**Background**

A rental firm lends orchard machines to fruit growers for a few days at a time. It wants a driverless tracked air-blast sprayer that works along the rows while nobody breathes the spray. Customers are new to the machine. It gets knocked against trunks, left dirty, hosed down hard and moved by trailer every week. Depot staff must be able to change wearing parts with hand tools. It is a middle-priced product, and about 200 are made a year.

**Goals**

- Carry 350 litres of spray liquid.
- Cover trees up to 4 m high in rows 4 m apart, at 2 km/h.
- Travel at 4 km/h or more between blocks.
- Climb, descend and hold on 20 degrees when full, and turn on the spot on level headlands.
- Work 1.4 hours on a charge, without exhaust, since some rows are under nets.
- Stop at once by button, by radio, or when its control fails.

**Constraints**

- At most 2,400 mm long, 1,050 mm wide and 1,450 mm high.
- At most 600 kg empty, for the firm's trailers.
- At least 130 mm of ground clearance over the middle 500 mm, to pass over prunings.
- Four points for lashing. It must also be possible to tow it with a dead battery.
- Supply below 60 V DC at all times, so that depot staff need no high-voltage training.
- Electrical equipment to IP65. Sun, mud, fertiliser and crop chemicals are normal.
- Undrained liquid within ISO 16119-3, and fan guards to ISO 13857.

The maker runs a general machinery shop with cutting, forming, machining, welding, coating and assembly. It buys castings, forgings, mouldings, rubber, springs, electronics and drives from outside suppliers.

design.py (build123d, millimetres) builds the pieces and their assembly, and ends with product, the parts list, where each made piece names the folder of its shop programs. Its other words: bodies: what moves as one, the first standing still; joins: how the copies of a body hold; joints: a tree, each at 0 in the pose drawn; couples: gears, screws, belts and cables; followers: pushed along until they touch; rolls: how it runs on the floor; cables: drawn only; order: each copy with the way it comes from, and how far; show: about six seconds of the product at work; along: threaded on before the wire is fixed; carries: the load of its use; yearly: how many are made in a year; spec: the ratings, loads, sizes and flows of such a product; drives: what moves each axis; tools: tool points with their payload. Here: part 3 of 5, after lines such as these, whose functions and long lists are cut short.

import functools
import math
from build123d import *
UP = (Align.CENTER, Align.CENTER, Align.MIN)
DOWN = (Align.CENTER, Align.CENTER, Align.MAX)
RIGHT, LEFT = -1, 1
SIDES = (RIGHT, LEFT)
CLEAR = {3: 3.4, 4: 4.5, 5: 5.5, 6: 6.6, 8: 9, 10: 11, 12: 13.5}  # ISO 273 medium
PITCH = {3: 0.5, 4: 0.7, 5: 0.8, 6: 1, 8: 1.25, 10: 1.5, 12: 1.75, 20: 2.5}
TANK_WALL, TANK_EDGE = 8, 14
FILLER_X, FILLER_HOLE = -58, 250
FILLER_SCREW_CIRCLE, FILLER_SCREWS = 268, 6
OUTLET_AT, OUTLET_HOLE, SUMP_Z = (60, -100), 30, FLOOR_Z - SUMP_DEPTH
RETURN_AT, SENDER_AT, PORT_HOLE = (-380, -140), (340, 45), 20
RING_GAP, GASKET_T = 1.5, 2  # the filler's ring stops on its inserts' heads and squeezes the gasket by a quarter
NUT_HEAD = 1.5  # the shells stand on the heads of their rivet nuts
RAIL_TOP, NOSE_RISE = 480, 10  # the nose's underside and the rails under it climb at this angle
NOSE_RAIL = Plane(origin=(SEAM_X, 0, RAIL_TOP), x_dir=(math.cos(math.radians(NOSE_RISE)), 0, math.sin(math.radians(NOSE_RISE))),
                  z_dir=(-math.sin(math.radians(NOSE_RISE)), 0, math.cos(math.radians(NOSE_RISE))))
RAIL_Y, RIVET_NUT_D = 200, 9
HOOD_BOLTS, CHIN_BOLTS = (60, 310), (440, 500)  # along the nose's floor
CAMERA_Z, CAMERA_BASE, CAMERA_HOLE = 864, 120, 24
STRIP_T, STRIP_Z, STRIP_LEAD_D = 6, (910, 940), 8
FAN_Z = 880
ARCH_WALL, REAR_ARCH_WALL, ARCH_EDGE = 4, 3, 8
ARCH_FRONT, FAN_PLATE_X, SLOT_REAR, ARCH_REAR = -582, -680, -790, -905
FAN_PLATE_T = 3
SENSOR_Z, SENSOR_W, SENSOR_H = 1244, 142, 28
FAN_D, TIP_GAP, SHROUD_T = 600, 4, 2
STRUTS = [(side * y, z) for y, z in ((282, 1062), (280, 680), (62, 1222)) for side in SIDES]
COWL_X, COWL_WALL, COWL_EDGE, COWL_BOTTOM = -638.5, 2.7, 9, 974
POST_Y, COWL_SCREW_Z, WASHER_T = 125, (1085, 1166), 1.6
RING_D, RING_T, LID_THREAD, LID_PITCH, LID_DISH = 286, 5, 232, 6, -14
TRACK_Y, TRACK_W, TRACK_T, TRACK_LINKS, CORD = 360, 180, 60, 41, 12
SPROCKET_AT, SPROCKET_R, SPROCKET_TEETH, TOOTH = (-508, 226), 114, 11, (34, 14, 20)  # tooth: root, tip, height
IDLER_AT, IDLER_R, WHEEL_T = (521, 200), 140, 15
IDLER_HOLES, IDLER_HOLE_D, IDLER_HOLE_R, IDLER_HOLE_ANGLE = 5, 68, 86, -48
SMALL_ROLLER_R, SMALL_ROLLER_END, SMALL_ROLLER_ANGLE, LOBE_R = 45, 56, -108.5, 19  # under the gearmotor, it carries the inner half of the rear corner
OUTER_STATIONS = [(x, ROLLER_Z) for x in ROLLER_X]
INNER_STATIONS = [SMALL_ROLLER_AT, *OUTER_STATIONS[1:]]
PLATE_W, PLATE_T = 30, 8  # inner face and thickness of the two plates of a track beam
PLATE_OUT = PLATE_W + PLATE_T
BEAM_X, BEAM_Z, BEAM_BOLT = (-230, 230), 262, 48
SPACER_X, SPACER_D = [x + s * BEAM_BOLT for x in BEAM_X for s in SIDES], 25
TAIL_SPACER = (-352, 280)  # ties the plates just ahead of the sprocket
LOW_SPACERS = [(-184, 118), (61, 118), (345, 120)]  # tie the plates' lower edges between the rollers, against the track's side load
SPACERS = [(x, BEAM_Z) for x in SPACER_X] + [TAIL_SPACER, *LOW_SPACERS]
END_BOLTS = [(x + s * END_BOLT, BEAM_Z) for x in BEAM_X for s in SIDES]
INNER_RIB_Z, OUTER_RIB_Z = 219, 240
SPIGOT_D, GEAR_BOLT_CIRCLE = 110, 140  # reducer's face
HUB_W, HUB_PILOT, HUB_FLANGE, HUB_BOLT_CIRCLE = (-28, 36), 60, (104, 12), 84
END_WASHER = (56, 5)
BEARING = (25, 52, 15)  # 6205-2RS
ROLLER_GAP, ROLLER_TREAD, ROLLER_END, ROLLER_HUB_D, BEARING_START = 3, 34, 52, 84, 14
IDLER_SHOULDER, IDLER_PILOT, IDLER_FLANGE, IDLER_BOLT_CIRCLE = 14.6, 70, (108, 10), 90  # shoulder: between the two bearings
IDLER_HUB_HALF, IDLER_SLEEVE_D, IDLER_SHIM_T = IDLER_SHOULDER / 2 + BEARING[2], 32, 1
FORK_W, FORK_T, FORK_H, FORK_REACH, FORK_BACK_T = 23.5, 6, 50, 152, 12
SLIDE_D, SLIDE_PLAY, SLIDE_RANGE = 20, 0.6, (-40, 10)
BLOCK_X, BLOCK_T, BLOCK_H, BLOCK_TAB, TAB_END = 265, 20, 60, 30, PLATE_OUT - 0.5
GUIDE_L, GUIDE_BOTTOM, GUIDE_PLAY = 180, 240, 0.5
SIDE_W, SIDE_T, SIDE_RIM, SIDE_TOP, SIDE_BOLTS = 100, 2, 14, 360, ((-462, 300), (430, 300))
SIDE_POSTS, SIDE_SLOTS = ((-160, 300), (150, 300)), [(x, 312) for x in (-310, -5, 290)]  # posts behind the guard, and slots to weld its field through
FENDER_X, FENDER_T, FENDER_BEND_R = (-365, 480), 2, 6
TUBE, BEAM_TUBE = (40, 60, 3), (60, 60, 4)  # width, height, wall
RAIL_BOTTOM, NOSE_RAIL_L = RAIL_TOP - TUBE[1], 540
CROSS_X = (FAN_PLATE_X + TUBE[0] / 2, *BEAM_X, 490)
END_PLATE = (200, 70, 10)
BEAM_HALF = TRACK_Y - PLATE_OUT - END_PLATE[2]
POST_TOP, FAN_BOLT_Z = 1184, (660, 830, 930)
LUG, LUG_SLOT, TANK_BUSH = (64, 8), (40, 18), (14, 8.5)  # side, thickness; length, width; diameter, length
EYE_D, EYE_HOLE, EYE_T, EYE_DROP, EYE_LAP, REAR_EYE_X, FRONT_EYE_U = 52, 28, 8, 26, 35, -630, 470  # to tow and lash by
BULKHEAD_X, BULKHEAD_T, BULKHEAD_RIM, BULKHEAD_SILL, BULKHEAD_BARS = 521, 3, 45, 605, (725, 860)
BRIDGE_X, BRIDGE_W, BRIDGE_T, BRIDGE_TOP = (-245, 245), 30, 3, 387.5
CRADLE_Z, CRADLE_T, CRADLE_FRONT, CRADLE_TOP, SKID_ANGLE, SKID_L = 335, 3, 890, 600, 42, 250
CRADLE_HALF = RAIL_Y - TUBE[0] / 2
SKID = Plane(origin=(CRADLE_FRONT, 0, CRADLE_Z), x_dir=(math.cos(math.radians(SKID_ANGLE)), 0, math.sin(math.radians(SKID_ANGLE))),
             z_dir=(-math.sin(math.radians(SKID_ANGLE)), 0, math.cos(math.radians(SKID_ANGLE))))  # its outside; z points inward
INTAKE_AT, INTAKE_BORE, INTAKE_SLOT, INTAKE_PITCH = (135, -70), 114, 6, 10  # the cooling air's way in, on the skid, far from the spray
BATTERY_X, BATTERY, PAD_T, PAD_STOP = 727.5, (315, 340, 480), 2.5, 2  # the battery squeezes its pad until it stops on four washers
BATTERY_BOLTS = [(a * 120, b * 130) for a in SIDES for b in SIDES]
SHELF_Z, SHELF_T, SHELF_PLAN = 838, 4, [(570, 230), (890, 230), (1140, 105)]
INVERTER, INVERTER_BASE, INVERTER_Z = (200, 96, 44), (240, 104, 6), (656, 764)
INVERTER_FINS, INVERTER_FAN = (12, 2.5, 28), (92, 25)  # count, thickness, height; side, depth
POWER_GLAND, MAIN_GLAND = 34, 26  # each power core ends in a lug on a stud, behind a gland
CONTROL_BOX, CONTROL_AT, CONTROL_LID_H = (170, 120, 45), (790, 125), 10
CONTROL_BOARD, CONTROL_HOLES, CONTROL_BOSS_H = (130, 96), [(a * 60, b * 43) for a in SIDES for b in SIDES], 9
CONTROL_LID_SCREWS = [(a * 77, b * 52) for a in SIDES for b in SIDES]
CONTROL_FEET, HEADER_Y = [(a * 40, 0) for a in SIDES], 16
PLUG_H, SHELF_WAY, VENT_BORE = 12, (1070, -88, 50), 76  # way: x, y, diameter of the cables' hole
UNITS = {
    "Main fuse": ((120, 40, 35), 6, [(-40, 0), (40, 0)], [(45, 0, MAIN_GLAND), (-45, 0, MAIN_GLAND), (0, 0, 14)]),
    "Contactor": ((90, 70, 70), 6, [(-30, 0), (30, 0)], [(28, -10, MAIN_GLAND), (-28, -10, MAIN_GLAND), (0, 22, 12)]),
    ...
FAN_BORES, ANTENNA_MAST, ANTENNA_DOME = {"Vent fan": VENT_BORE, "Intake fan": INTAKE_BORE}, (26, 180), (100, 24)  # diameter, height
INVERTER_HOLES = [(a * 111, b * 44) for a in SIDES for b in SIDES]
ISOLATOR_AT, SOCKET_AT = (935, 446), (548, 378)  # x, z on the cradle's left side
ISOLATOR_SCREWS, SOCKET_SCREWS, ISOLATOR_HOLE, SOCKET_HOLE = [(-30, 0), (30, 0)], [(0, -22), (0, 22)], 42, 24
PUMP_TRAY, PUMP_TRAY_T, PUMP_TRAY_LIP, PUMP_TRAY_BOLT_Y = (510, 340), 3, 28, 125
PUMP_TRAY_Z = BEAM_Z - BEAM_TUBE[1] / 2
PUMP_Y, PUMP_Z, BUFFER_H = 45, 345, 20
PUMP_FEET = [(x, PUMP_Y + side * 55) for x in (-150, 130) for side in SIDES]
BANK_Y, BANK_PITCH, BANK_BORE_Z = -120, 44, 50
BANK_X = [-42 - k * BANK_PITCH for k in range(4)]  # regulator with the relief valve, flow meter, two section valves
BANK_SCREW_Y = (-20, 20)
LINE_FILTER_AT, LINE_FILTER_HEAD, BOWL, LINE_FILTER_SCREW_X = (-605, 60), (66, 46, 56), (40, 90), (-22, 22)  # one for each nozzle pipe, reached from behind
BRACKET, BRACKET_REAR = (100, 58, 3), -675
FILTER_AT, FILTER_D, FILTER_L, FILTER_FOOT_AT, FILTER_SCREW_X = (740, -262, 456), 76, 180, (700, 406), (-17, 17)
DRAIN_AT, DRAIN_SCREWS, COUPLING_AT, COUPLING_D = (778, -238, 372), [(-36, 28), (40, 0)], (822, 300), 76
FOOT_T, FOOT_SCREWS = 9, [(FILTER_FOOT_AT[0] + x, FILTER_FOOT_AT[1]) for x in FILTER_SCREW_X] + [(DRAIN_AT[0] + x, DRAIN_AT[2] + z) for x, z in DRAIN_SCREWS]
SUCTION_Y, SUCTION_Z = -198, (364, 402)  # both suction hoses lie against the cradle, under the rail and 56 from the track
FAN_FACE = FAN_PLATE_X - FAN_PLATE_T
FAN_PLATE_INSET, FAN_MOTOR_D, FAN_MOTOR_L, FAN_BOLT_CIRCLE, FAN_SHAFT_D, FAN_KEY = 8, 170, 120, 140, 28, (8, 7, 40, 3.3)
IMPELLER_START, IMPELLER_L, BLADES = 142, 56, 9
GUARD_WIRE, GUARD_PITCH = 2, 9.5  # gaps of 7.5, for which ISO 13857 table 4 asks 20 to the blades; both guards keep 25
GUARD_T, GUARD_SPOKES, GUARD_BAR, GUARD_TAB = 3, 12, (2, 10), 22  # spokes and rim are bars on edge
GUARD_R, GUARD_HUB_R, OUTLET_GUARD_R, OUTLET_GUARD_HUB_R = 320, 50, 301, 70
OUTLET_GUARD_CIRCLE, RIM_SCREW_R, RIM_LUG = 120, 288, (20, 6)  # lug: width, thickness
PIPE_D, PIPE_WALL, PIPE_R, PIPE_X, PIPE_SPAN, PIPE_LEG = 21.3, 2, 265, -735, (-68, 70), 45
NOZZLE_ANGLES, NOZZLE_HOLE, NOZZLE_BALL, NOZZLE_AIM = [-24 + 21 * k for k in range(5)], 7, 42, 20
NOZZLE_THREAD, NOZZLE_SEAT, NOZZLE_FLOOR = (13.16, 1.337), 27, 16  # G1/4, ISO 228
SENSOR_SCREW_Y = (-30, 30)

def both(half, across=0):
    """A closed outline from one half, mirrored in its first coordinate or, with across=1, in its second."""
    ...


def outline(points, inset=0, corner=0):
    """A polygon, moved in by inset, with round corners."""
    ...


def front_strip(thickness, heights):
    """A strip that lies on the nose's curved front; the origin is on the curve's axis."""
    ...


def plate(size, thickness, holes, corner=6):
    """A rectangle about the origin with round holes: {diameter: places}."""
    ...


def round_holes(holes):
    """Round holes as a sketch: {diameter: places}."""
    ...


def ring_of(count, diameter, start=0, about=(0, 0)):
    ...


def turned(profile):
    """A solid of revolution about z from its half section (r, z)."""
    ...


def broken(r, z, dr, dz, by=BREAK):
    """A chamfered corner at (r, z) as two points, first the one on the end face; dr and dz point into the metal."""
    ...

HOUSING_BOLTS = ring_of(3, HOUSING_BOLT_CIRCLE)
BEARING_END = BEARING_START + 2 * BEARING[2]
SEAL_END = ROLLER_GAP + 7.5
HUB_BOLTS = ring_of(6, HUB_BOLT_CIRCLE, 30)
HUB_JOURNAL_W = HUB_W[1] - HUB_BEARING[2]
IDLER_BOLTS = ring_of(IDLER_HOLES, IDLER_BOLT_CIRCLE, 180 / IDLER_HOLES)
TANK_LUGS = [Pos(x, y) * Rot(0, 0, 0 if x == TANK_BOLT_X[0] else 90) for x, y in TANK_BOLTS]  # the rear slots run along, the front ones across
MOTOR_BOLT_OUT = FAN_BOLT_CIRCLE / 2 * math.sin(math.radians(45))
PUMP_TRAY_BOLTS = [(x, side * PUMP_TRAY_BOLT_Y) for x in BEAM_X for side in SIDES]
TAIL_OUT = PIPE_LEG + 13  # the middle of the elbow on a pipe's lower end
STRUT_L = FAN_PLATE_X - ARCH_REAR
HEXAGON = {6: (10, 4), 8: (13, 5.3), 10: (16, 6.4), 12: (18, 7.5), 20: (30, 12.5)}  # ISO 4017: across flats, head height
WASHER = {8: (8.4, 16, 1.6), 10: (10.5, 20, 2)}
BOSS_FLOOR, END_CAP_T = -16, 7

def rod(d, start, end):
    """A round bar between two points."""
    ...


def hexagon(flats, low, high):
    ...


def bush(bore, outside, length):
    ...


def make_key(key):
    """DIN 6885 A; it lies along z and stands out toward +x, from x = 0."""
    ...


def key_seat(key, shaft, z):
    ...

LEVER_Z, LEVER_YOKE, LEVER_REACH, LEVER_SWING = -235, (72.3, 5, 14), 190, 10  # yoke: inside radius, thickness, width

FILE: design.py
# ---- Fan: z = 0 is the fan plate's rear face, and z points to the rear
FAN_KEY_Z, FAN_END = IMPELLER_START + 28, IMPELLER_START + IMPELLER_L - 0.5


def make_fan_motor():
    r = FAN_MOTOR_D / 2
    with BuildPart() as part:
        add(turned([(0, 0), (r, 0), (r, FAN_MOTOR_L - 6), (r - 6, FAN_MOTOR_L), (18.1, FAN_MOTOR_L), (18.1, 106), (46, 106), (46, 22), (12.6, 22), (12.6, 8), (0, 8)]))
        extrude(round_holes({10: ring_of(4, FAN_BOLT_CIRCLE, 45)}), amount=20, mode=Mode.SUBTRACT)
        extrude(Plane.XY.offset(FAN_MOTOR_L) * round_holes({6: OUTLET_GUARD_SCREWS}), amount=-12, mode=Mode.SUBTRACT)
        add(rod(POWER_GLAND, (0, 0, 1), (0, 0, -PLUG_H)))
    return part.part


def make_fan_rotor():
    with BuildPart() as part:
        add(turned([(0, 8.1), (12.5, 8.1), (12.5, 26), (45, 26), (45, 105.9), (18, 105.9), (18, IMPELLER_START), (FAN_SHAFT_D / 2, IMPELLER_START),
                    *broken(FAN_SHAFT_D / 2, FAN_END, -1, -1, 1)[::-1], (6, FAN_END), (6, FAN_END - 26), (0, FAN_END - 26)]))
        add(key_seat(FAN_KEY, FAN_SHAFT_D, FAN_KEY_Z) * make_key(FAN_KEY), mode=Mode.SUBTRACT)
    return part.part


def make_impeller():
    """Nine twisted nylon blades in a die-cast hub; turning about +x, they blow forward onto the deflector."""
    low, high, middle, bore = IMPELLER_START, IMPELLER_START + IMPELLER_L, IMPELLER_START + IMPELLER_L / 2, FAN_SHAFT_D / 2
    with BuildPart() as blade:
        for r, chord, thick, twist in ((90, 64, 10, 40), (190, 96, 7, 24), (FAN_D / 2 + 2, 110, 4, 14)):
            with BuildSketch(Plane(origin=(r, 0, middle), x_dir=(0, 1, 0), z_dir=(1, 0, 0))):
                Polygon(*both([(chord / 2, 0.4), (chord / 6, thick / 2), (-chord / 4, thick / 2), (-chord / 2, 0.8)], across=1), align=None, rotation=-twist)
        loft()
        Cylinder(FAN_D / 2, 600, mode=Mode.INTERSECT)
        Cylinder(97, 600, mode=Mode.SUBTRACT)
    with BuildPart() as part:
        add(turned([(bore, low), (30, low), (30, middle - 5), (95, middle - 5), (95, low), (100, low), (100, high), (95, high),
            (95, middle + 5), (30, middle + 5), (30, high), (bore, high)]))
        add([Rot(0, 0, 360 * k / BLADES) * blade.solid() for k in range(BLADES)])
        with Locations((0, 0, low)):
            Box(bore + FAN_KEY[3], FAN_KEY[0], IMPELLER_L, align=(Align.MIN, Align.CENTER, Align.MIN), mode=Mode.SUBTRACT)
    return part.part


def wire_guard(hub_r, rim_r, screws, screw, hub_holes=None):
    """Rings of wire, welded to spokes between a hub plate and a rim, with a tab for each screw. The round wire is drawn square"""
    thick, high = GUARD_BAR
    with BuildPart() as part:
        with BuildSketch():
            Circle(rim_r)
            Circle(rim_r - thick, mode=Mode.SUBTRACT)
            with PolarLocations(rim_r - thick / 2, GUARD_SPOKES, 180 / GUARD_SPOKES):
                Rectangle(rim_r - hub_r + thick, thick, align=(Align.MAX, Align.CENTER))
        extrude(amount=high)
        with BuildSketch():
            Circle(hub_r)
            for x, y in screws:
                with Locations(Rot(0, 0, math.degrees(math.atan2(y, x))) * Pos(math.hypot(x, y), 0)):
                    Circle(GUARD_TAB / 2)
                    reach = rim_r - thick / 2 - math.hypot(x, y)
                    with Locations((reach / 2, 0)):
                        Rectangle(abs(reach), GUARD_TAB)
        extrude(amount=GUARD_T)
        with BuildSketch(Plane.XZ):
            with Locations(*[(rim_r - k * GUARD_PITCH - thick / 2, GUARD_T / 2) for k in range(1, int((rim_r - hub_r - GUARD_WIRE) / GUARD_PITCH) + 1)]):
                Rectangle(GUARD_WIRE, GUARD_WIRE)
        revolve(axis=Axis.Z)
        extrude(round_holes({CLEAR[screw]: screws, **(hub_holes or {})}), amount=GUARD_T, mode=Mode.SUBTRACT)
    return part.part


def make_fan_guard():
    """Over the intake, on the struts' ends."""
    return wire_guard(GUARD_HUB_R, GUARD_R, [(y, z - FAN_Z) for y, z in STRUTS], 8)


OUTLET_GUARD_SCREWS, RIM_SCREWS = ring_of(4, OUTLET_GUARD_CIRCLE), ring_of(6, 2 * RIM_SCREW_R, 30)


def make_outlet_guard():
    """Between the blades and the open slot: screwed to the motor's face, and by its rim to the shroud."""
    return wire_guard(OUTLET_GUARD_HUB_R, OUTLET_GUARD_R, RIM_SCREWS, 6, {44: [(0, 0)], CLEAR[6] + 0.4: OUTLET_GUARD_SCREWS})


def pipe_room():
    return Pos(0, 0, -PIPE_R) * Rot(90, 0, 0) * Rot(0, 0, 80) * Solid.make_torus(PIPE_R, PIPE_D / 2 + 0.02, major_angle=20)


def make_nozzle_socket():
    with BuildPart() as part:
        add(turned([(NOZZLE_HOLE / 2, 3), (9, 3), (9, NOZZLE_SEAT), (NOZZLE_THREAD[0] / 2, NOZZLE_SEAT), (NOZZLE_THREAD[0] / 2, NOZZLE_FLOOR), (NOZZLE_HOLE / 2, NOZZLE_FLOOR)]))
        add(pipe_room(), mode=Mode.SUBTRACT)
    return part.part


def make_nozzle_body():
    """An anti-drip valve with a fork for the swivel."""
    with BuildPart() as part:
        add(rod(NOZZLE_THREAD[0], (0, 0, NOZZLE_SEAT - 9), (0, 0, NOZZLE_SEAT)))
        with Locations((0, 0, NOZZLE_SEAT)):
            Box(22, 26, NOZZLE_BALL - NOZZLE_SEAT + 6.5, align=UP)
        with Locations((0, 0, NOZZLE_BALL)):
            Cylinder(9.03, 18.1, rotation=(90, 0, 0), mode=Mode.SUBTRACT)
            Cylinder(4.03, 30, rotation=(90, 0, 0), mode=Mode.SUBTRACT)
            Box(30, 18.1, 20, align=UP, mode=Mode.SUBTRACT)
        Cylinder(2.5, NOZZLE_BALL, align=UP, mode=Mode.SUBTRACT)
    return part.part


def make_nozzle_head():
    with BuildPart() as part:
        with Locations((0, 0, NOZZLE_BALL)):
            Cylinder(9, 18, rotation=(90, 0, 0))
            Cylinder(4, 26, rotation=(90, 0, 0))
            Cylinder(6, 12, align=UP)
        add(hexagon(15, NOZZLE_BALL + 11, NOZZLE_BALL + 17))
        with Locations((0, 0, NOZZLE_BALL + 17)):
            Cone(6, 4, 3, align=UP)
        with Locations((0, 0, NOZZLE_BALL)):
            Cylinder(0.6, 60, mode=Mode.SUBTRACT)
    return part.part


FOOT_THREAD = [(0, FAN_FACE - PIPE_X - depth, 0) for depth in (0, 16)]


def make_pipe_foot():
    with BuildPart() as part:
        add(rod(16, (0, 4, 0), (0, FAN_FACE - PIPE_X, 0)))
        add(pipe_room(), mode=Mode.SUBTRACT)
        add(rod(8, *FOOT_THREAD), mode=Mode.SUBTRACT)
    return part.part


def elbow(start, corner, tip, d, barb, bore):
    """A hose tail that turns a corner."""
    with BuildPart() as part:
        past = Vector(corner) + (Vector(corner) - Vector(start)).normalized() * (d / 2)
        add([rod(d, start, past), rod(barb, corner, tip)])
        add([rod(bore + 1, start, Vector(corner) + (past - Vector(corner)) * 0.7), rod(bore, corner, tip)], mode=Mode.SUBTRACT)
    return part.part


TAIL_TIP = 65


def make_pipe_tail():
    return elbow((TAIL_OUT - PIPE_LEG, 0, 0), (0, 0, 0), (0, 0, TAIL_TIP), PIPE_D, 14, 10)


# ---- Tank fittings
OUTLET_DROP, RETURN_DROP, SENDER_DROP, FITTING_REACH = SUMP_Z - SUCTION_Z[0], 84, 50, 35


def spin_fitting(hole, bore):
    """Its flange is spun onto the tank's floor; z points down."""
    return turned([(bore / 2, -TANK_WALL), (hole / 2 - 0.1, -TANK_WALL), (hole / 2 - 0.1, 0), (hole / 2 + 14, 0), (hole / 2 + 14, 6), (bore / 2, 6)])


def make_tank_outlet():
    return spin_fitting(OUTLET_HOLE, 22) + elbow((0, 0, 5), (0, 0, OUTLET_DROP), (FITTING_REACH, 0, OUTLET_DROP), 34, 26, 21)


def make_tank_return():
    return spin_fitting(PORT_HOLE, 8) + elbow((0, 0, 5), (0, 0, RETURN_DROP), (FITTING_REACH, 0, RETURN_DROP), 22, 14, 10)


def make_level_sender():
    return spin_fitting(PORT_HOLE, 4) + turned([(0, 5), (13, 5), (13, SENDER_DROP - PLUG_H), (6, SENDER_DROP - PLUG_H), (6, SENDER_DROP), (0, SENDER_DROP)])


def make_filler_ring():
    neck, thread = FILLER_HOLE / 2 - 0.5, LID_THREAD / 2
    with BuildPart() as part:
        add(turned([(thread, RING_T), (RING_D / 2, RING_T), (RING_D / 2, 0), (neck, 0), (neck, -6), (thread + 4, -10), (thread + 4, -42),
            (thread - 12, -42), (thread - 12, -38), (thread, -38)]))
        extrude(round_holes({CLEAR[5]: ring_of(FILLER_SCREWS, FILLER_SCREW_CIRCLE, 30)}), amount=RING_T, mode=Mode.SUBTRACT)
    return part.part


def make_filler_gasket():
    with BuildPart() as part:
        add(bush(FILLER_HOLE, RING_D, GASKET_T))
        extrude(round_holes({11: ring_of(FILLER_SCREWS, FILLER_SCREW_CIRCLE, 30)}), amount=GASKET_T, mode=Mode.SUBTRACT)
    return part.part


def make_filler_lid():
    """Dished, with a bar to grip and a vent."""
    r = LID_THREAD / 2
    with BuildPart() as part:
        add(turned([(0, -32), (r, -32), (r, RING_T), (r + 11, RING_T), (r + 11, RING_T + 3), (r + 8, RING_T + 5), (r - 6, RING_T + 5),
            (r - 8, -8), (r - 15, LID_DISH), (0, LID_DISH)]))
        with BuildPart():
            extrude(Plane.YZ * outline(both([(42, LID_DISH - 3), (34, RING_T + 4)]), corner=3), amount=r, both=True)
            Cylinder(r - 3, 80, mode=Mode.INTERSECT)
        with Locations((0, 70, -20)):
            Cylinder(2, 30, mode=Mode.SUBTRACT)
    return part.part


def make_filler_basket():
    r = LID_THREAD / 2
    return turned([(0, -230), (r - 34, -230), (r - 14, -38), (r - 1, -38), (r - 1, -35), (r - 16, -35), (r - 36, -228), (0, -228)])


# ---- Pump on its gearmotor: the axis is x
PUMP_INLET, PUMP_OUTLET, PUMP_SOCKET = (190, -107, 0), (115, -95, PUMP_TRAY_Z + BANK_BORE_Z - PUMP_Z), (-60, 77, 0)
PUMP_BASE, PUMP_EARS = PUMP_TRAY_Z + BUFFER_H - PUMP_Z, ring_of(3, 144, 90)


def make_pump_motor():
    with BuildPart() as part:
        add(Rot(0, 90, 0) * turned([(0, -185), (58, -185), (65, -178), (65, -10), (39, -10), (39, -5), (10.1, -5), (10.1, -24), (54, -24),
            (54, -40), (59, -40), (59, -144), (54, -144), (54, -160), (10.1, -160), (10.1, -175), (0, -175)]))
        add(rod(18, (PUMP_SOCKET[0], 60, 0), PUMP_SOCKET))
        add([rod(24, (-20, 0.94 * y, 0.94 * z), (-10, 0.94 * y, 0.94 * z)) for y, z in PUMP_EARS])
        add([rod(CLEAR[6], (-20, y, z), (-10, y, z)) for y, z in PUMP_EARS], mode=Mode.SUBTRACT)
    return part.part


def make_pump_stator():
    with BuildPart() as part:
        add(Rot(0, 90, 0) * Pos(0, 0, -144) * bush(68, 118, 104))
    return part.part


def make_pump_rotor():
    with BuildPart() as part:
        add(Rot(0, 90, 0) * turned([(0, -174.9), (10, -174.9), (10, -150), (33, -150), (33, -34), (10, -34), (10, 41), (0, 41)]))
    return part.part


def make_pump_crank():
    """Planet carrier, shaft and eccentric."""
    with BuildPart() as part:
        add([rod(76, (16, 0, 0), (46, 0, 0)), rod(25, (40, 0, 0), (160, 0, 0)), rod(44, (90, 0, 5), (130, 0, 5))])
        add(rod(21, (16, 0, 0), (42, 0, 0)), mode=Mode.SUBTRACT)
    return part.part


def make_pump_head():
    """Gearbox, crankcase, three diaphragm chambers, air damper and foot."""
    with BuildPart() as part:
        add(rod(104, (-10, 0, 0), (168, 0, 0)))
        add([rod(130, (-10, 0, 0), (4, 0, 0)), *(rod(24, (-10, 0.94 * y, 0.94 * z), (4, 0.94 * y, 0.94 * z)) for y, z in PUMP_EARS)])
        add([rod(6, (-10, y, z), (4, y, z)) for y, z in PUMP_EARS], mode=Mode.SUBTRACT)
        for angle in (0, 120, 240):
            add(Rot(angle, 0, 0) * rod(72, (110, 0, 30), (110, 0, 68)))
        add(rod(30, (110, 40, 7), (110, 84, 7)))
        with Locations((110, 84, 7)):
            Sphere(30)  # on its side, so that the loaded tray passes out under the cross beams
        with Locations((-10, 0, PUMP_BASE)):
            Box(320, 140, 10, align=UP)
        with Locations((25, 0, PUMP_BASE)):
            Box(60, 70, 50, align=UP)
        elbow_at = Vector(PUMP_INLET) - (40, 0, 0)
        add([rod(30, (elbow_at.X, -40, 0), elbow_at - (0, 15, 0)), rod(26, elbow_at, PUMP_INLET), rod(14, (PUMP_OUTLET[0], -45, PUMP_OUTLET[2]), PUMP_OUTLET)])
        add([rod(78, (-10, 0, 0), (46.1, 0, 0)), rod(25.2, (40, 0, 0), (160.1, 0, 0)), rod(58, (86, 0, 0), (134, 0, 0))], mode=Mode.SUBTRACT)
        extrude(Plane.XY.offset(PUMP_BASE) * round_holes({8: [(x, y - PUMP_Y) for x, y in PUMP_FEET]}), amount=10, mode=Mode.SUBTRACT)
    return part.part


def make_buffer():
    return turned([(4, 0), (15, 0), (15, BUFFER_H), (4, BUFFER_H), (4, BUFFER_H + 10), (0, BUFFER_H + 10), (0, 11), (4, 11)])


# ---- Valve bank: flanged blocks that share one bore along x; the O-rings and clips that come with them are left out
BANK_TAIL, SECTION_TAIL, BANK_SOCKET, BANK_INLET = 96, 10, (0, 52, 86), BANK_PITCH / 2 + 24


def bank_block(extras, tail=None, shut=False):
    with BuildPart() as part:
        Box(BANK_PITCH, 56, 72, align=UP)
        add(extras)
        if tail is not None:
            add(rod(14, (0, tail, 60), (0, tail, BANK_TAIL)))
        add(rod(10, (-BANK_PITCH / 2 + 6 * shut, 0, BANK_BORE_Z), (BANK_INLET, 0, BANK_BORE_Z)), mode=Mode.SUBTRACT)
        extrude(round_holes({6: [(0, y) for y in BANK_SCREW_Y]}), amount=15, mode=Mode.SUBTRACT)
    return part.part


def bank_actuator():
    return [rod(40, (0, 20, BANK_BORE_Z), (0, 74, BANK_BORE_Z)), rod(12, (*BANK_SOCKET[:2], 60), BANK_SOCKET)]


def make_regulator():
    """First after the pump: its relief valve spills to the tank whatever is shut or clogged further on."""
    return bank_block([*bank_actuator(), rod(22, (0, 10, 70), (0, 10, 110)), rod(14, (0, 0, BANK_BORE_Z), (BANK_INLET, 0, BANK_BORE_Z))], tail=RETURN_AT[1] - BANK_Y)


def make_flow_meter():
    return bank_block([*bank_actuator(), hexagon(22, 70, 100)])


def make_section_valve():
    return bank_block(bank_actuator(), tail=SECTION_TAIL)


def make_end_valve():
    """The last section valve shuts the bank's bore."""
    return bank_block(bank_actuator(), tail=SECTION_TAIL, shut=True)


LINE_INLET, LINE_OUTLET = (LINE_FILTER_HEAD[0] / 2 + 24, 0, -40), (0, 0, 28)


def make_pressure_filter():
    """z = 0 is its top; the bowl unscrews downward."""
    with BuildPart() as part:
        Box(*LINE_FILTER_HEAD, align=DOWN)
        fillet(part.edges().filter_by(Axis.Z), 8)
        Cylinder(BOWL[0] / 2, LINE_FILTER_HEAD[2] + BOWL[1], align=DOWN)
        fillet(part.edges().sort_by(Axis.Z)[0], 10)
        add([rod(14, (0, 0, LINE_INLET[2]), LINE_INLET), rod(14, (0, 0, 0), LINE_OUTLET)])
        add([rod(10, (0, 0, LINE_INLET[2]), LINE_INLET), rod(10, (0, 0, -LINE_FILTER_HEAD[2]), LINE_OUTLET),
             rod(BOWL[0] - 10, (0, 0, -LINE_FILTER_HEAD[2]), (0, 0, 8 - LINE_FILTER_HEAD[2] - BOWL[1]))], mode=Mode.SUBTRACT)
        extrude(round_holes({6: [(x, 0) for x in LINE_FILTER_SCREW_X]}), amount=-15, mode=Mode.SUBTRACT)
    return part.part


def cradle_pad(size, screws):
    """A pad that is screwed to the cradle's right side from without; it is drawn in x, z and lies from y = 0 outward."""
    return Plane.XZ * plate(size, FOOT_T, {CLEAR[6]: screws})


FILTER_TAIL = (-FILTER_L / 2 - 30, SUCTION_Y - FILTER_AT[1], SUCTION_Z[1] - FILTER_AT[2])

def make_suction_filter():
    half, pad = FILTER_L / 2, Vector(FILTER_FOOT_AT[0], -CRADLE_HALF, FILTER_FOOT_AT[1]) - FILTER_AT
    corner = Vector(FILTER_TAIL) + (32, 0, 0)
    with BuildPart() as part:
        add(rod(FILTER_D - 10, (-half - 14, 0, 0), (half - 50, 0, 0)))
        add(rod(FILTER_D, (half - 56, 0, 0), (half, 0, 0)))
        fillet(part.edges().sort_by(Axis.X)[-1], 14)
        add([rod(28, (corner.X, 0, -14), corner), Pos(corner) * Solid.make_sphere(15), rod(26, corner, FILTER_TAIL)])
        add(rod(30, (DRAIN_AT[0] - FILTER_AT[0], 12, 0), (DRAIN_AT[0] - FILTER_AT[0], 12, DRAIN_AT[2] + 34 - FILTER_AT[2])))
        add([Pos(pad) * cradle_pad((52, 26), [(x, 0) for x in FILTER_SCREW_X]), rod(16, pad - (0, FOOT_T - 2, 0), (pad.X, 0, -14))])
    return part.part


DRAIN_TAIL = -56


G1 = (33.25, 2.309)  # ISO 228
COUPLING_SEAT = [(COUPLING_AT[0] - DRAIN_AT[0] - depth, 0, COUPLING_AT[1] - DRAIN_AT[2]) for depth in (16, 34)]


def make_drain_valve():
    """Three-way valve between tank, filter and the coupling under it."""
    foot_y, drop, nose = -CRADLE_HALF - DRAIN_AT[1], COUPLING_AT[1] - DRAIN_AT[2], COUPLING_AT[0] - DRAIN_AT[0]
    with BuildPart() as part:
        Sphere(31)
        add([rod(44, (0, -4, 0), (0, -4, 34)), rod(26, (0, 0, 0), (DRAIN_TAIL, 0, 0)), rod(40, (0, 0, 0), (0, 0, drop)), rod(62, (-28, 0, drop), (nose - 16, 0, drop))])
        with Locations((0, foot_y, 0)):
            Box(40, 38, 22, align=(Align.CENTER, Align.MAX, Align.CENTER))
        with Locations((0, foot_y, 12)):
            add(cradle_pad((100, 52), [(x, z - 12) for x, z in DRAIN_SCREWS]))
        add([rod(18, (0, -26, 0), (0, -42, 0)), rod(10, (0, -36, 0), (-55, -36, 0))])  # its lever
        add(rod(G1[0], *COUPLING_SEAT), mode=Mode.SUBTRACT)
    return part.part


def make_coupling():
    r = COUPLING_D / 2
    return turned([(0, -30), (G1[0] / 2, -30), (G1[0] / 2, -16), (r - 2, -16), (r, -14), (r, -3), (r - 3, 0), (r - 12, 0), (r - 14, -8), (13, -8), (12, 0), (0, 0)])


# ---- Electrics
def fan_passage(bore, depth):
    """The air's way between a small fan's blades; frame and rotor are one piece"""
    with BuildPart() as part:
        add(bush(round(0.47 * bore), bore, depth))
        with Locations((0, 0, depth / 2)):
            with PolarLocations(bore / 4, 7):
                Box(bore / 2 + 1, 1.5, depth - 5, rotation=(40, 0, 0), mode=Mode.SUBTRACT)
    return part.part


def make_unit(name):
    """A sealed unit with tapped feet and sockets on top."""
    (length, width, height), screw, feet, sockets = UNITS[name]
    with BuildPart() as part:
        Box(length, width, height, align=UP)
        fillet(part.edges().filter_by(Axis.Z), 5)
        if name in ("Converter", "Vision computer"):
            with Locations((0, 0, height)):
                with GridLocations(8, 0, 6, 1):
                    Box(4, width, 12, align=DOWN, mode=Mode.SUBTRACT)  # fins
        if name in FAN_BORES:
            add(fan_passage(FAN_BORES[name], height), mode=Mode.SUBTRACT)
        if name == "Antenna":  # the dome stands above every other unit, just under the hood, whose paint holds no metal
            Cylinder(ANTENNA_MAST[0] / 2, ANTENNA_MAST[1], align=UP)
            with Locations((0, 0, ANTENNA_MAST[1])):
                Cylinder(ANTENNA_DOME[0] / 2, ANTENNA_DOME[1], align=UP)
            fillet(part.edges().sort_by(Axis.Z)[-1], ANTENNA_DOME[1] - 6)
        if name == "Nose camera":
            add([rod(20, (0, y, CAMERA_Z - SHELF_Z - SHELF_T), (length / 2 + 16, y, CAMERA_Z - SHELF_Z - SHELF_T)) for y in (-CAMERA_BASE / 2, CAMERA_BASE / 2)])
        add([rod(d, (x, y, height - 1), (x, y, height + PLUG_H)) for x, y, d in sockets])
        extrude(round_holes({screw: feet}), amount=12, mode=Mode.SUBTRACT)
    return part.part


INVERTER_SOCKET_Y, INVERTER_SOCKET_X, INVERTER_SOCKET_Z = 20, INVERTER[0] / 2 + 22, 25


def make_inverter():
    """Its fan blows down into the fins; it is screwed on from without."""
    (length, width, height), (fins, thick, tall), (side, depth) = INVERTER, INVERTER_FINS, INVERTER_FAN
    with BuildPart() as part:
        add(plate(INVERTER_BASE[:2], INVERTER_BASE[2], {CLEAR[6]: INVERTER_HOLES}))
        Box(length, width, height, align=UP)
        with Locations((0, 0, height)):
            with GridLocations(0, (width - thick) / (fins - 1), 1, fins):
                Box(length, thick, tall, align=UP)
        with Locations((0, 0, height + tall)):
            Box(side, side, depth, align=UP)
            add(fan_passage(side - 4, depth), mode=Mode.SUBTRACT)
        for y in (-INVERTER_SOCKET_Y, INVERTER_SOCKET_Y):
            add([rod(d, (0, y, INVERTER_SOCKET_Z), (end * INVERTER_SOCKET_X, y, INVERTER_SOCKET_Z)) for end, d in ((-1, POWER_GLAND), (1, 12))])
    return part.part


BATTERY_TERMINALS, BATTERY_TERMINAL_Z = (60, -60, -130), 440  # plus, minus, management
LIFT_X, LIFT_RECESS = 100, (80, 60, 40)
CHARGE_PORT = (-BATTERY[0] / 2 - 20, 20, 300)


def make_battery():
    with BuildPart() as part:
        Box(*BATTERY, align=UP)
        fillet(part.edges().filter_by(Axis.Z), 10)
        add([rod(d, (0, y, BATTERY_TERMINAL_Z), (BATTERY[0] / 2 + PLUG_H, y, BATTERY_TERMINAL_Z)) for y, d in zip(BATTERY_TERMINALS, (MAIN_GLAND, MAIN_GLAND, 14))])
        for x in (-LIFT_X, LIFT_X):  # a bar in a recess, for a hook
            with Locations((x, 0, BATTERY[2])):
                Box(*LIFT_RECESS, align=DOWN, mode=Mode.SUBTRACT)
            add(rod(12, (x, -LIFT_RECESS[1] / 2, BATTERY[2] - 8), (x, LIFT_RECESS[1] / 2, BATTERY[2] - 8)))
        with Locations(Vector(CHARGE_PORT) + (5, 0, PLUG_H)):
            Box(34, 30, 36, align=UP)
        add(rod(20, CHARGE_PORT, Vector(CHARGE_PORT) + (0, 0, PLUG_H)))
        extrude(round_holes({10: BATTERY_BOLTS}), amount=20, mode=Mode.SUBTRACT)
    return part.part


CONTROL_SOCKETS = [(x, y) for y in (-32, 0, 32) for x in (-60, -30, 0, 30, 60)]


def make_control_box():
    length, width, height = CONTROL_BOX
    with BuildPart() as part:
        Box(length, width, height, align=UP)
        fillet(part.edges().filter_by(Axis.Z), 6)
        with BuildSketch(Plane.XY.offset(3)):
            RectangleRounded(length - 6, width - 6, 3)
            add(round_holes({16: CONTROL_LID_SCREWS}), mode=Mode.SUBTRACT)
        extrude(amount=height, mode=Mode.SUBTRACT)
        extrude(round_holes({7: CONTROL_HOLES}), amount=3 + CONTROL_BOSS_H)
        extrude(round_holes({12: CONTROL_FEET}), amount=8)
        extrude(Plane.XY.offset(3) * round_holes({3: CONTROL_HOLES}), amount=CONTROL_BOSS_H, mode=Mode.SUBTRACT)
        extrude(round_holes({5: CONTROL_FEET}), amount=7, mode=Mode.SUBTRACT)
        extrude(Plane.XY.offset(height) * round_holes({4: CONTROL_LID_SCREWS}), amount=-12, mode=Mode.SUBTRACT)
    return part.part


def make_control_lid():
    with BuildPart() as part:
        add(plate(CONTROL_BOX[:2], CONTROL_LID_H, {CLEAR[4]: CONTROL_LID_SCREWS}))
        with BuildSketch():
            RectangleRounded(CONTROL_BOX[0] - 26, CONTROL_BOX[1] - 10, 3)
        extrude(amount=CONTROL_LID_H - 3, mode=Mode.SUBTRACT)
        extrude(Plane.XY.offset(CONTROL_LID_H - 8) * round_holes({15: CONTROL_SOCKETS}), amount=8 + PLUG_H)  # M12 bulkhead sockets, IEC 61076-2-101
    return part.part


PANEL_DEPTH = 22


def panel_unit(size, screws, hole, front):
    """Screwed to the outside of a wall from within; its terminals pass through."""
    with BuildPart() as part:
        with BuildSketch():
            RectangleRounded(*size[:2], 8)
        extrude(amount=size[2])
        Cylinder(hole / 2 - 1, PANEL_DEPTH, align=DOWN)
        add(front)
        extrude(round_holes({5: screws}), amount=15, mode=Mode.SUBTRACT)
    return part.part


def make_isolator():
    return panel_unit((76, 56, 22), ISOLATOR_SCREWS, ISOLATOR_HOLE, [rod(36, (0, 0, 20), (0, 0, 34)), Pos(0, 0, 42) * Solid.make_box(52, 10, 18, Plane((-26, -5, -9)))])


def make_charge_socket():
    """Angled: the plug comes from the front, clear of the track."""
    return panel_unit((40, 60, 18), SOCKET_SCREWS, SOCKET_HOLE, [rod(36, (0, 0, 17), (0, 0, 56)), rod(32, (0, 0, 37), (42, 0, 37))])


def make_arch_camera():
    """z = 0 lies on the fan plate; the window looks forward."""
    depth = ARCH_FRONT - FAN_PLATE_X - 2
    with BuildPart() as part:
        with BuildSketch():
            RectangleRounded(SENSOR_W, SENSOR_H, 5)
        extrude(amount=depth)
        extrude(Plane.XY.offset(depth) * round_holes({18: [(-48, 0), (48, 0)], 12: [(-14, 0), (14, 0)]}), amount=-3, mode=Mode.SUBTRACT)
        Cylinder(6, 8, align=DOWN)
        extrude(round_holes({5: [(y, 0) for y in SENSOR_SCREW_Y]}), amount=12, mode=Mode.SUBTRACT)
    return part.part


def make_light_strip():
    return front_strip(STRIP_T, STRIP_Z)


STOP_DEPTH = 47


def make_stop_button():
    return turned([(0, -13), (11, -13), (11, 0), (14.75, 0), (14.75, 11), (9, 11), (9, 20), (20, 20), (20, 30), (17, 36), (10, 39), (0, 39)])


def make_stop_contacts():
    with BuildPart() as part:
        add(Pos(0, 0, -14) * bush(22, 29, 14 - REAR_ARCH_WALL))
        with Locations((0, 0, -14)):
            Box(29, 36, STOP_DEPTH - 14, align=DOWN)
    return part.part


# ======== Where each copy stands, what it moves with, and the order of work
PLACES, BODIES, JOINS, JOINTS, COUPLES, ORDER = {}, {"chassis": []}, [], [], [], []
X, Y, Z = Vector(1, 0, 0), Vector(0, 1, 0), Vector(0, 0, 1)
HAND = {RIGHT: "right", LEFT: "left"}


def at(origin, z=Z, x=None):
    """A place whose own z and x point the given ways."""
    return Plane(origin=origin, z_dir=z, x_dir=x if x is not None else (Z if abs(Vector(z).normalized().Z) < 0.5 else X.cross(z).cross(z) * -1)).location


def own_z(place):
    return Plane(place).z_dir


def place(name, where, body=None):
    """Adds a copy and gives its name."""
    PLACES.setdefault(name, []).append(where)
    copy = f"{name}-{len(PLACES[name])}"
    if body:
        BODIES.setdefault(body, []).append(copy)
    return copy


def put(steps, copies, way=None, travel=120, **words):
    steps.append({"put": list(copies), **({"from": list(way), "travel": travel} if way is not None else {}), **words})


def fit(steps, name, places, way=None, travel=120, body=None, join=None, **words):
    """Places copies and puts them in one step, along their own z unless told otherwise. join: (other copy, kind)."""
    places = places if isinstance(places, list) else [places]
    copies = [place(name, where, body) for where in places]
    put(steps, copies, None if words else own_z(places[0]) if way is None else way, travel, **words)
    JOINS.extend([copy, *join] for copy in copies if join)
    return copies if len(copies) > 1 else copies[0]


def group(name):
    ORDER.append({"group": name, "steps": []})
    return ORDER[-1]["steps"]


def hinge(name, where, on="chassis", axis=Y, **words):
    JOINTS.append({"name": name, "type": "hinge", "on": on, "moves": name, "at": list(where), "axis": list(axis), **words})


def weld(copy, *others):
    JOINS.extend([copy, other, "weld"] for other in others)


# ---- Frame: MAG welded in a jig, then powder coated
RAIL_Z, NOSE_AXIS = RAIL_TOP - TUBE[1] / 2, NOSE_RAIL.offset(-TUBE[1] / 2)
beams = fit(ORDER, "Cross beam", [at((x, 0, BEAM_Z), Z, Y) for x in BEAM_X])
rails, nose_rails, leg_pairs = {}, {}, []
for side in SIDES:
    ends = fit(ORDER, "End plate", [at((x, side * BEAM_HALF, BEAM_Z), Y * side, X) for x in BEAM_X])
    legs = fit(ORDER, "Leg", [at((x, side * RAIL_Y, 0), X, Z) for x in BEAM_X], Z)
    leg_pairs.append(legs)
    rails[side] = fit(ORDER, "Rail", Pos(0, side * RAIL_Y, RAIL_Z))
    nose_rails[side] = fit(ORDER, "Nose rail", NOSE_AXIS.location * Pos(0, side * RAIL_Y), X, join=(rails[side], "weld"))
    for rail, top in ((rails[side], Pos(REAR_EYE_X, 0, RAIL_TOP)), (nose_rails[side], NOSE_RAIL.location * Pos(FRONT_EYE_U, 0))):
        fit(ORDER, "Tow eye", top * Pos(0, side * (RAIL_Y + (TUBE[0] + EYE_T) / 2), -TUBE[1]) * Rot(90, 0, 0), Y * side, join=(rail, "weld"))
    fit(ORDER, "Nose sleeve", [NOSE_RAIL.location * Pos(u, side * RAIL_Y, -TUBE[1]) for u in HOOD_BOLTS + CHIN_BOLTS], join=(nose_rails[side], "weld"))
    for x, beam, end, leg in zip(BEAM_X, beams, ends, legs):
        weld(beam, end, leg, fit(ORDER, "Tray sleeve", Pos(x, side * PUMP_TRAY_BOLT_Y, PUMP_TRAY_Z)))
        weld(leg, rails[side])
for x, *pair in zip(BRIDGE_X, *leg_pairs):
    weld(fit(ORDER, "Cable bridge", Pos(x, 0, BRIDGE_TOP - BRIDGE_T)), *pair)
crosses = fit(ORDER, "Cross tube", [at((x, 0, RAIL_Z), Z, Y) for x in CROSS_X])
weld(fit(ORDER, "Cross tube", NOSE_AXIS.location * Pos(NOSE_RAIL_L - TUBE[0] / 2, 0) * Rot(0, 0, 90)), *nose_rails.values())
for cross in crosses:
    weld(cross, *rails.values())
posts = fit(ORDER, "Post", [at((CROSS_X[0], side * POST_Y, 0), Y, Z) for side in SIDES], Z, join=(crosses[0], "weld"))
for bar in fit(ORDER, "Motor bar", [at((FAN_PLATE_X, 0, FAN_Z + side * MOTOR_BOLT_OUT), X, Y) for side in SIDES], -X):
    weld(bar, *posts)
fit(ORDER, "Filter bracket", [Pos(BRACKET_REAR + BRACKET[0] / 2, side * LINE_FILTER_AT[1], RAIL_TOP) for side in SIDES], join=(crosses[0], "weld"))
for where in TANK_LUGS:
    x, y, _ = where.position
    weld(fit(ORDER, "Tank lug", where * Pos(0, 0, RAIL_TOP - LUG[1])), rails[math.copysign(1, y)], crosses[1 if x < 0 else 3])
cradle = fit(ORDER, "Battery cradle", Pos(), -Z, 300)
weld(cradle, *nose_rails.values())
weld(fit(ORDER, "Tank tray", Pos(0, 0, RAIL_TOP)), *rails.values())
bulkhead = fit(ORDER, "Bulkhead", Plane.YZ.offset(BULKHEAD_X).location, Z, 200)
weld(bulkhead, cradle, *rails.values())
for post, side in zip(posts, SIDES):
    fit(ORDER, "Post sleeve", [at((FAN_PLATE_X, side * POST_Y, z), X) for z in FAN_BOLT_Z], -X, join=(post, "weld"))
    fit(ORDER, "Rivet nut", [at((COWL_X - NUT_HEAD, side * POST_Y, z), X) for z in COWL_SCREW_Z], join=(post, "crimp"))  # every rivet nut is drawn without the bulge that setting gives it

# ---- What is screwed to the bare frame
line_filters = [Pos(LINE_FILTER_AT[0], side * LINE_FILTER_AT[1], RAIL_TOP) for side in SIDES]
fit(ORDER, "Pressure filter", line_filters, -Z)
fit(ORDER, "Button M6x16", [where * Pos(x, 0, BRACKET[2]) for where in line_filters for x in LINE_FILTER_SCREW_X])
intake_at = SKID.location * Pos(*INTAKE_AT, CRADLE_T)
fit(ORDER, "Intake fan", intake_at)
fit(ORDER, "Button M4x12", [intake_at * Pos(u, v, -CRADLE_T) * Rot(180, 0, 0) for u, v in UNITS["Intake fan"][2]])

# ---- Track units
GEARMOTOR = {"Reducer case": None, "Reducer output": "sprocket", "Reducer sun": "rotor", "Motor housing": None, "Motor stator": None, "Motor rotor": "rotor",
             "Brake coil": None, "Brake disc": "rotor", "Encoder": None, "Tail cap": None}
GEAR_RATIO, PUMP_RATIO = 30, 5
FOLLOWERS, DRIVES = [], []


def beside(side, xz, w, way=1):
    """A place on a track unit: its z points outward (way 1) or inward (-1), its x up."""
    return at((xz[0], side * (TRACK_Y + w), xz[1]), Y * (side * way))


def upright(side, w, thickness):
    """The place of a flat piece that is drawn in x, z and lies from w outward."""
    return Plane.XZ.offset(-max(side * (TRACK_Y + w), side * (TRACK_Y + w + thickness))).location


def bearing(steps, where, seat, wheel, axle, kind="Bearing"):
    """A ball bearing pressed into a seat; gives its inner ring."""
    outer, inner = place(f"{kind} outer ring", where, wheel), place(f"{kind} inner ring", where, axle)
    put(steps, [outer, inner], own_z(where), 50)
    JOINS.append([outer, seat, "press"])
    return inner


def spindles(steps, side, stations, way):
    """Stub axles on one plate; gives their places."""
    places = [beside(side, xz, way * PLATE_OUT, way) for xz in stations]
    fit(steps, "Spindle", places, travel=30)
    fit(steps, "Flange bolt", [where * Pos(0, 0, -PLATE_T) * Rot(180, 0, 0) for where in places], travel=40)
    return places


def roller(name, where, cap, kind="Roller"):
    steps = group(name)
    wheel = fit(steps, kind, where, body=name)
    for k in range(2):
        bearing(steps, where * Pos(0, 0, BEARING_START + k * BEARING[2]), wheel, name, None)
    fit(steps, "Bore circlip", where * Pos(0, 0, BEARING_END), body=name, travel=30)
    fit(steps, "Lip seal", where * Pos(0, 0, SEAL_END - 7), -own_z(where), 20, name, (wheel, "press"))
    put(ORDER, ["@" + name], own_z(where), 70)  # by hand; land and circlip hold the inner rings
    fit(ORDER, "Shaft circlip", where * Pos(0, 0, BEARING_END), travel=30)
    if cap == "End cap":
        fit(ORDER, cap, where * Pos(0, 0, SMALL_ROLLER_END - END_CAP_T), travel=30, body=name, join=(wheel, "press"))
    else:
        fit(ORDER, cap, where * Pos(0, 0, ROLLER_END), travel=30, body=name, join=(wheel, "glue"))  # sealant, which lets it be prised off again
    hinge(name, where.position)
    return name, wheel


def rib(steps, side, z, way, plate):
    fit(steps, "Beam rib", at((0, side * (TRACK_Y + way * PLATE_OUT), z), Z * (side * way), X), Y * (side * way), join=(plate, "weld"))


for side in SIDES:
    hand, out = HAND[side], Y * side
    sprocket, rotor, carriage, idler, screw, lock, release = (f"{hand} {part}" for part in ("sprocket", "rotor", "tensioner", "idler", "tension screw", "lock nut", "brake release"))
    face, middle = beside(side, SPROCKET_AT, -PLATE_OUT), beside(side, SPROCKET_AT, 0)
    housing_at = at(middle.position, out, X)
    steps = group(f"{hand} bearing housing")
    housing = fit(steps, "Bearing housing", housing_at)
    hub_ring = bearing(steps, middle * Pos(0, 0, HUB_JOURNAL_W), housing, None, sprocket, "Hub bearing")

    # The sprocket is built on the bench: its hub stands on the anvil while the bearing is pressed on by its inner ring. Then it slides onto the splines.
    steps = group(sprocket)
    sprocket_hub = fit(steps, "Sprocket hub", middle, body=sprocket)
    ring = fit(steps, "Sprocket ring", middle, body=sprocket)
    fit(steps, "Washer M10", [middle * Pos(u, v, WHEEL_T / 2) for u, v in HUB_BOLTS], body=sprocket)
    fit(steps, "Bolt M10x30", [middle * Pos(u, v, WHEEL_T / 2 + WASHER[10][2]) for u, v in HUB_BOLTS], body=sprocket)
    put(steps, [f"@{hand} bearing housing"], out, 60)
    JOINS.append([hub_ring, sprocket_hub, "press"])

    # The inner plate takes the gearmotor and the sprocket, and is bolted to the cross beams.
    steps = group(f"{hand} inner plate")
    inner_plate = fit(steps, "Inner plate", upright(side, -PLATE_OUT, PLATE_T))
    rib(steps, side, INNER_RIB_Z, -1, inner_plate)
    inner_spindles = spindles(steps, side, INNER_STATIONS, -1)
    gear = {name: place(name, face, part and f"{hand} {part}") for name, part in GEARMOTOR.items()}
    pivot = (face * Pos(0, 0, LEVER_Z)).position
    lever = place("Brake lever", at(pivot, Z, -X), release)
    put(steps, [*gear.values(), lever], -out)
    fit(steps, "Bolt M10x25", [face * Pos(u, v, PLATE_T) for u, v in ring_of(6, GEAR_BOLT_CIRCLE)])
    put(steps, [f"@{sprocket}"], out)
    fit(steps, "End washer", middle * Pos(0, 0, HUB_W[1]), body=sprocket)
    fit(steps, "Flange bolt", middle * Pos(0, 0, HUB_W[1] + END_WASHER[1]), body=sprocket)
    put(ORDER, [f"@{hand} inner plate"], out, 450)
    fit(ORDER, "Bolt M12x35", [beside(side, xz, -PLATE_OUT - END_PLATE[2], -1) for xz in END_BOLTS], travel=60)
    fit(ORDER, "Nut M12", [beside(side, xz, -PLATE_W) for xz in END_BOLTS], travel=40)
    fit(ORDER, "Beam spacer", [beside(side, xz, 0) for xz in SPACERS])
    fit(ORDER, "Bolt M12x25", [beside(side, xz, -PLATE_OUT, -1) for xz in (TAIL_SPACER, *LOW_SPACERS)], travel=60)
    fit(ORDER, "Bolt M12x35", [beside(side, (x, BEAM_Z), -PLATE_OUT - END_PLATE[2], -1) for x in SPACER_X], travel=60)
    guide_sleeves = lambda w: [beside(side, (x - BEAM_BOLT, BEAM_Z), w) for x in BEAM_X]
    fit(ORDER, "Guide sleeve", guide_sleeves(GUIDE_PLAY / 2 - PLATE_W))
    fit(ORDER, "Track guide", [at((x, side * TRACK_Y, BEAM_Z), -Y, X) for x in BEAM_X], out)
    fit(ORDER, "Guide sleeve", guide_sleeves((GUIDE_PLAY + WHEEL_T) / 2))

    # The tension screw's head pushes the idler's fork along the slots.
    hub_at, fork_x = beside(side, IDLER_AT, 0), IDLER_AT[0] - FORK_REACH - FORK_BACK_T
    along = lambda x, way=1: at((x, side * TRACK_Y, IDLER_AT[1]), X * way, Y)
    steps = group(f"{hand} tension block")
    block = fit(steps, "Tension block", along(BLOCK_X - BLOCK_T / 2))
    nut = fit(steps, "Tension nut", along(BLOCK_X + BLOCK_T / 2), body=lock)
    bolt = fit(steps, "Tension screw", along(fork_x - HEXAGON[20][1]), body=screw)
    put(ORDER, [f"@{hand} tension block"], out)
    steps = group(f"{hand} fork")
    back = fit(steps, "Fork back", along(fork_x + FORK_BACK_T / 2) * Rot(0, 90 - 90 * side, 0) * Pos(0, 0, -FORK_BACK_T / 2), body=carriage)
    fit(steps, "Fork leg", [Pos(IDLER_AT[0], 0, IDLER_AT[1]) * upright(side, w, FORK_T) for w in (FORK_W, -FORK_W - FORK_T)], X, body=carriage, join=(back, "weld"))
    fork_steps, steps = steps, []
    ORDER.insert(-1, {"group": idler, "steps": steps})
    spoke = hub_at * Rot(0, 0, side * (90 - IDLER_HOLE_ANGLE))
    hub = fit(steps, "Idler hub", spoke, body=idler)
    disc = fit(steps, "Idler disc", spoke, body=idler)
    fit(steps, "Bolt M8x25", [spoke * Pos(u, v, WHEEL_T / 2) for u, v in IDLER_BOLTS], body=idler)
    ends = [hub_at * Rot(180, 0, 0), hub_at]
    bearing(steps, ends[0] * Pos(0, 0, IDLER_SHOULDER / 2), hub, idler, carriage)
    fit(steps, "Idler sleeve", hub_at * Pos(0, 0, -IDLER_SHOULDER / 2), body=carriage)
    bearing(steps, ends[1] * Pos(0, 0, IDLER_SHOULDER / 2), hub, idler, carriage)
    for end in ends:
        fit(steps, "Idler shim", end * Pos(0, 0, IDLER_HUB_HALF), body=carriage)
    put(fork_steps, ["@" + idler], X, 250)
    fit(fork_steps, "Idler axle", hub_at, body=carriage)  # by hand; the fork's legs hold the inner rings, and the plates the axle
    put(ORDER, [f"@{hand} fork"], out)

    # The outer plate shuts the beam; then the rollers, the track and its guard go on.
    steps = group(f"{hand} outer plate")
    rib(steps, side, OUTER_RIB_Z, 1, fit(steps, "Outer plate", upright(side, PLATE_W, PLATE_T)))
    outer_spindles = spindles(steps, side, OUTER_STATIONS, 1)
    put(ORDER, [f"@{hand} outer plate"], out)
    fit(ORDER, "Bolt M12x25", [beside(side, xz, PLATE_OUT) for xz in SPACERS])
    fit(ORDER, "Button M8x20", [housing_at * Pos(u, v, PLATE_OUT) for u, v in HOUSING_BOLTS])
    rollers = [roller(f"{hand} small roller", inner_spindles[0], "End cap", "Small roller")]
    rollers += [roller(f"{hand} inner roller {k + 1}", where, "Dark hub cap") for k, where in enumerate(inner_spindles[1:])]
    rollers += [roller(f"{hand} outer roller {k + 1}", where, "Dark hub cap" if k == 1 else "Hub cap") for k, where in enumerate(outer_spindles)]
    track = fit(ORDER, "Track", upright(side, 0, 0), in_place="wound")  # an endless track, levered on with the idler drawn back
    steps = group(f"{hand} guard")
    guard = fit(steps, "Side plate", upright(side, SIDE_W, SIDE_T))
    fit(steps, "Side field", upright(side, SIDE_W + SIDE_T, SIDE_T), out, join=(guard, "weld"))
    fit(steps, "Side sleeve", [beside(side, xz, PLATE_OUT) for xz in SIDE_BOLTS + SIDE_POSTS], -out, join=(guard, "weld"))
    fit(steps, "Fender", Pos(sum(FENDER_X) / 2, side * TRACK_Y, 0) * Rot(0, 0, 90 - 90 * side), -out, join=(guard, "weld"))
    put(ORDER, [f"@{hand} guard"], out, 220)
    fit(ORDER, "Washer M8", [beside(side, xz, SIDE_W + 2 * SIDE_T) for xz in SIDE_BOLTS])
    fit(ORDER, "Button M8x75", [beside(side, xz, SIDE_W + 2 * SIDE_T + WASHER[8][2]) for xz in SIDE_BOLTS])

    turns = 360 / PITCH[20]  # the idler goes back to take the track off, and forward as the track stretches; the track keeps its drawn length
    hinge(sprocket, middle.position)
    hinge(rotor, middle.position)
    hinge(release, pivot, axis=Z * side, range=[0, LEVER_SWING], holds_by=[lever, gear["Brake coil"]])
    JOINTS.append({"name": screw, "type": "screw", "on": "chassis", "moves": screw, "at": list(hub_at.position), "axis": list(X), "pitch": PITCH[20],
                   "range": [turns * end for end in SLIDE_RANGE], "after": {lock: -turns * SLIDE_RANGE[0]}, "holds_by": [nut, block]})
    JOINTS.append({"name": lock, "type": "screw", "on": screw, "moves": lock, "at": list(hub_at.position), "axis": list(X), "pitch": PITCH[20],
                   "range": [0, -turns * SLIDE_RANGE[0]], "holds_by": [nut, block]})
    JOINTS.append({"name": carriage, "type": "slide", "on": "chassis", "moves": carriage, "at": list(hub_at.position), "axis": list(X), "range": list(SLIDE_RANGE)})
    hinge(idler, hub_at.position, on=carriage)
    FOLLOWERS.append({"joint": carriage, "between": [back, bolt], "toward": -1})  # the track's pull keeps the fork on the screw
    COUPLES.append({"follows": rotor, "drive": sprocket, "ratio": GEAR_RATIO, "between": [gear["Reducer sun"], gear["Reducer output"]], "unit": True})
    COUPLES.extend({"follows": name, "drive": sprocket, "between": [wheel, ring], "belt": track} for name, wheel in [(idler, disc), *rollers])  # they roll on the track's inside
    DRIVES.append({"joint": sprocket, "by": [gear["Motor stator"], gear["Motor rotor"]], "rated": 270, "peak": 400, "speed": 600, "brake": True})

# ---- Pump tray, built aside and bolted up under the cross beams
steps = group("pump tray")
fit(steps, "Pump tray", Pos(0, 0, PUMP_TRAY_Z))
pump_at, under_tray = Pos(0, PUMP_Y, PUMP_Z), lambda x, y: at((x, y, PUMP_TRAY_Z - PUMP_TRAY_T), -Z)
fit(steps, "Buffer", [Pos(x, y, PUMP_TRAY_Z) for x, y in PUMP_FEET])
pump = {name: place(name, pump_at, body) for name, body in {"Pump head": None, "Pump crank": "pump", "Pump motor": None, "Pump stator": None, "Pump rotor": "pump rotor"}.items()}
put(steps, pump.values(), Z)
fit(steps, "Socket M6x20", [pump_at * at((-20, y, z), -X) for y, z in PUMP_EARS], travel=220)
fit(steps, "Bolt M8x12", [under_tray(x, y) for x, y in PUMP_FEET])
for name, x in zip(("Regulator", "Flow meter", "Section valve", "End valve"), BANK_X):
    fit(steps, name, Pos(x, BANK_Y, PUMP_TRAY_Z))
fit(steps, "Button M6x16", [under_tray(x, BANK_Y + v) for x in BANK_X for v in BANK_SCREW_Y])
put(ORDER, ["@pump tray"], -Z, 300)
fit(ORDER, "Bolt M8x75", [under_tray(x, y) for x, y in PUMP_TRAY_BOLTS])
for x in BEAM_X:
    fit(ORDER, "Nut M8", [Pos(x, side * PUMP_TRAY_BOLT_Y, BEAM_Z + BEAM_TUBE[1] / 2) for side in SIDES], path=[[0, 0, 20], [math.copysign(70, x), 0, 0], [0, 0, -300]])
hinge("pump", pump_at.position, axis=X)
hinge("pump rotor", pump_at.position, axis=X)
COUPLES.append({"follows": "pump rotor", "drive": "pump", "ratio": PUMP_RATIO, "between": [pump["Pump rotor"], pump["Pump crank"]], "unit": True})
DRIVES.append({"joint": "pump", "by": [pump["Pump stator"], pump["Pump rotor"]], "rated": 20, "peak": 35, "speed": 3300})

# ---- What is screwed to the cradle's sides; filter and valve come off with the battery in place
in_cradle = lambda side, x, z: at((x, side * (CRADLE_HALF - CRADLE_T), z), Y * -side)
on_cradle = lambda side, x, z, out=0: at((x, side * (CRADLE_HALF + out), z), Y * side, X)
fit(ORDER, "Clinch nut", [in_cradle(RIGHT, x, z) for x, z in FOOT_SCREWS], join=(cradle, "press"))
put(ORDER, [place("Drain valve", Pos(DRAIN_AT)), place("Coupling", at((COUPLING_AT[0], DRAIN_AT[1], COUPLING_AT[1]), X))], -Y, 300)
fit(ORDER, "Suction filter", Pos(FILTER_AT), -Y)
fit(ORDER, "Button M6x16", [on_cradle(RIGHT, x, z, FOOT_T) for x, z in FOOT_SCREWS])
for name, (x, z), screws in (("Isolator", ISOLATOR_AT, ISOLATOR_SCREWS), ("Charge socket", SOCKET_AT, SOCKET_SCREWS)):
    fit(ORDER, name, on_cradle(LEFT, x, z))
    fit(ORDER, "Button M5x16", [in_cradle(LEFT, x + u, z + v) for u, v in screws])

# ---- Fan housing: welded aside, bolted to the posts, then filled
fan_front, fan_rear = lambda y, z, out=0: at((FAN_PLATE_X + out, y, z), X), lambda y, z, out=0: at((FAN_FACE - out, y, z), -X)
fan_at = fan_rear(0, FAN_Z)
steps = group("fan housing")
fan_plate = fit(steps, "Fan plate", Plane.YZ.offset(FAN_FACE).location)
struts = fit(steps, "Strut", [at((FAN_PLATE_X - STRUT_L, y, z), X) for y, z in STRUTS], -X, join=(fan_plate, "weld"))
shroud_plate = fit(steps, "Shroud plate", Plane.YZ.offset(SLOT_REAR).location, -X)
weld(shroud_plate, *struts)
shroud = fit(steps, "Shroud", at((SLOT_REAR + FAN_PLATE_T, 0, FAN_Z), -X), join=(shroud_plate, "weld"))
fit(steps, "Rim lug", [fan_at * Pos(u, v, FAN_MOTOR_L - RIM_LUG[1]) * Rot(0, 0, math.degrees(math.atan2(v, u))) for u, v in RIM_SCREWS], join=(shroud, "weld"))
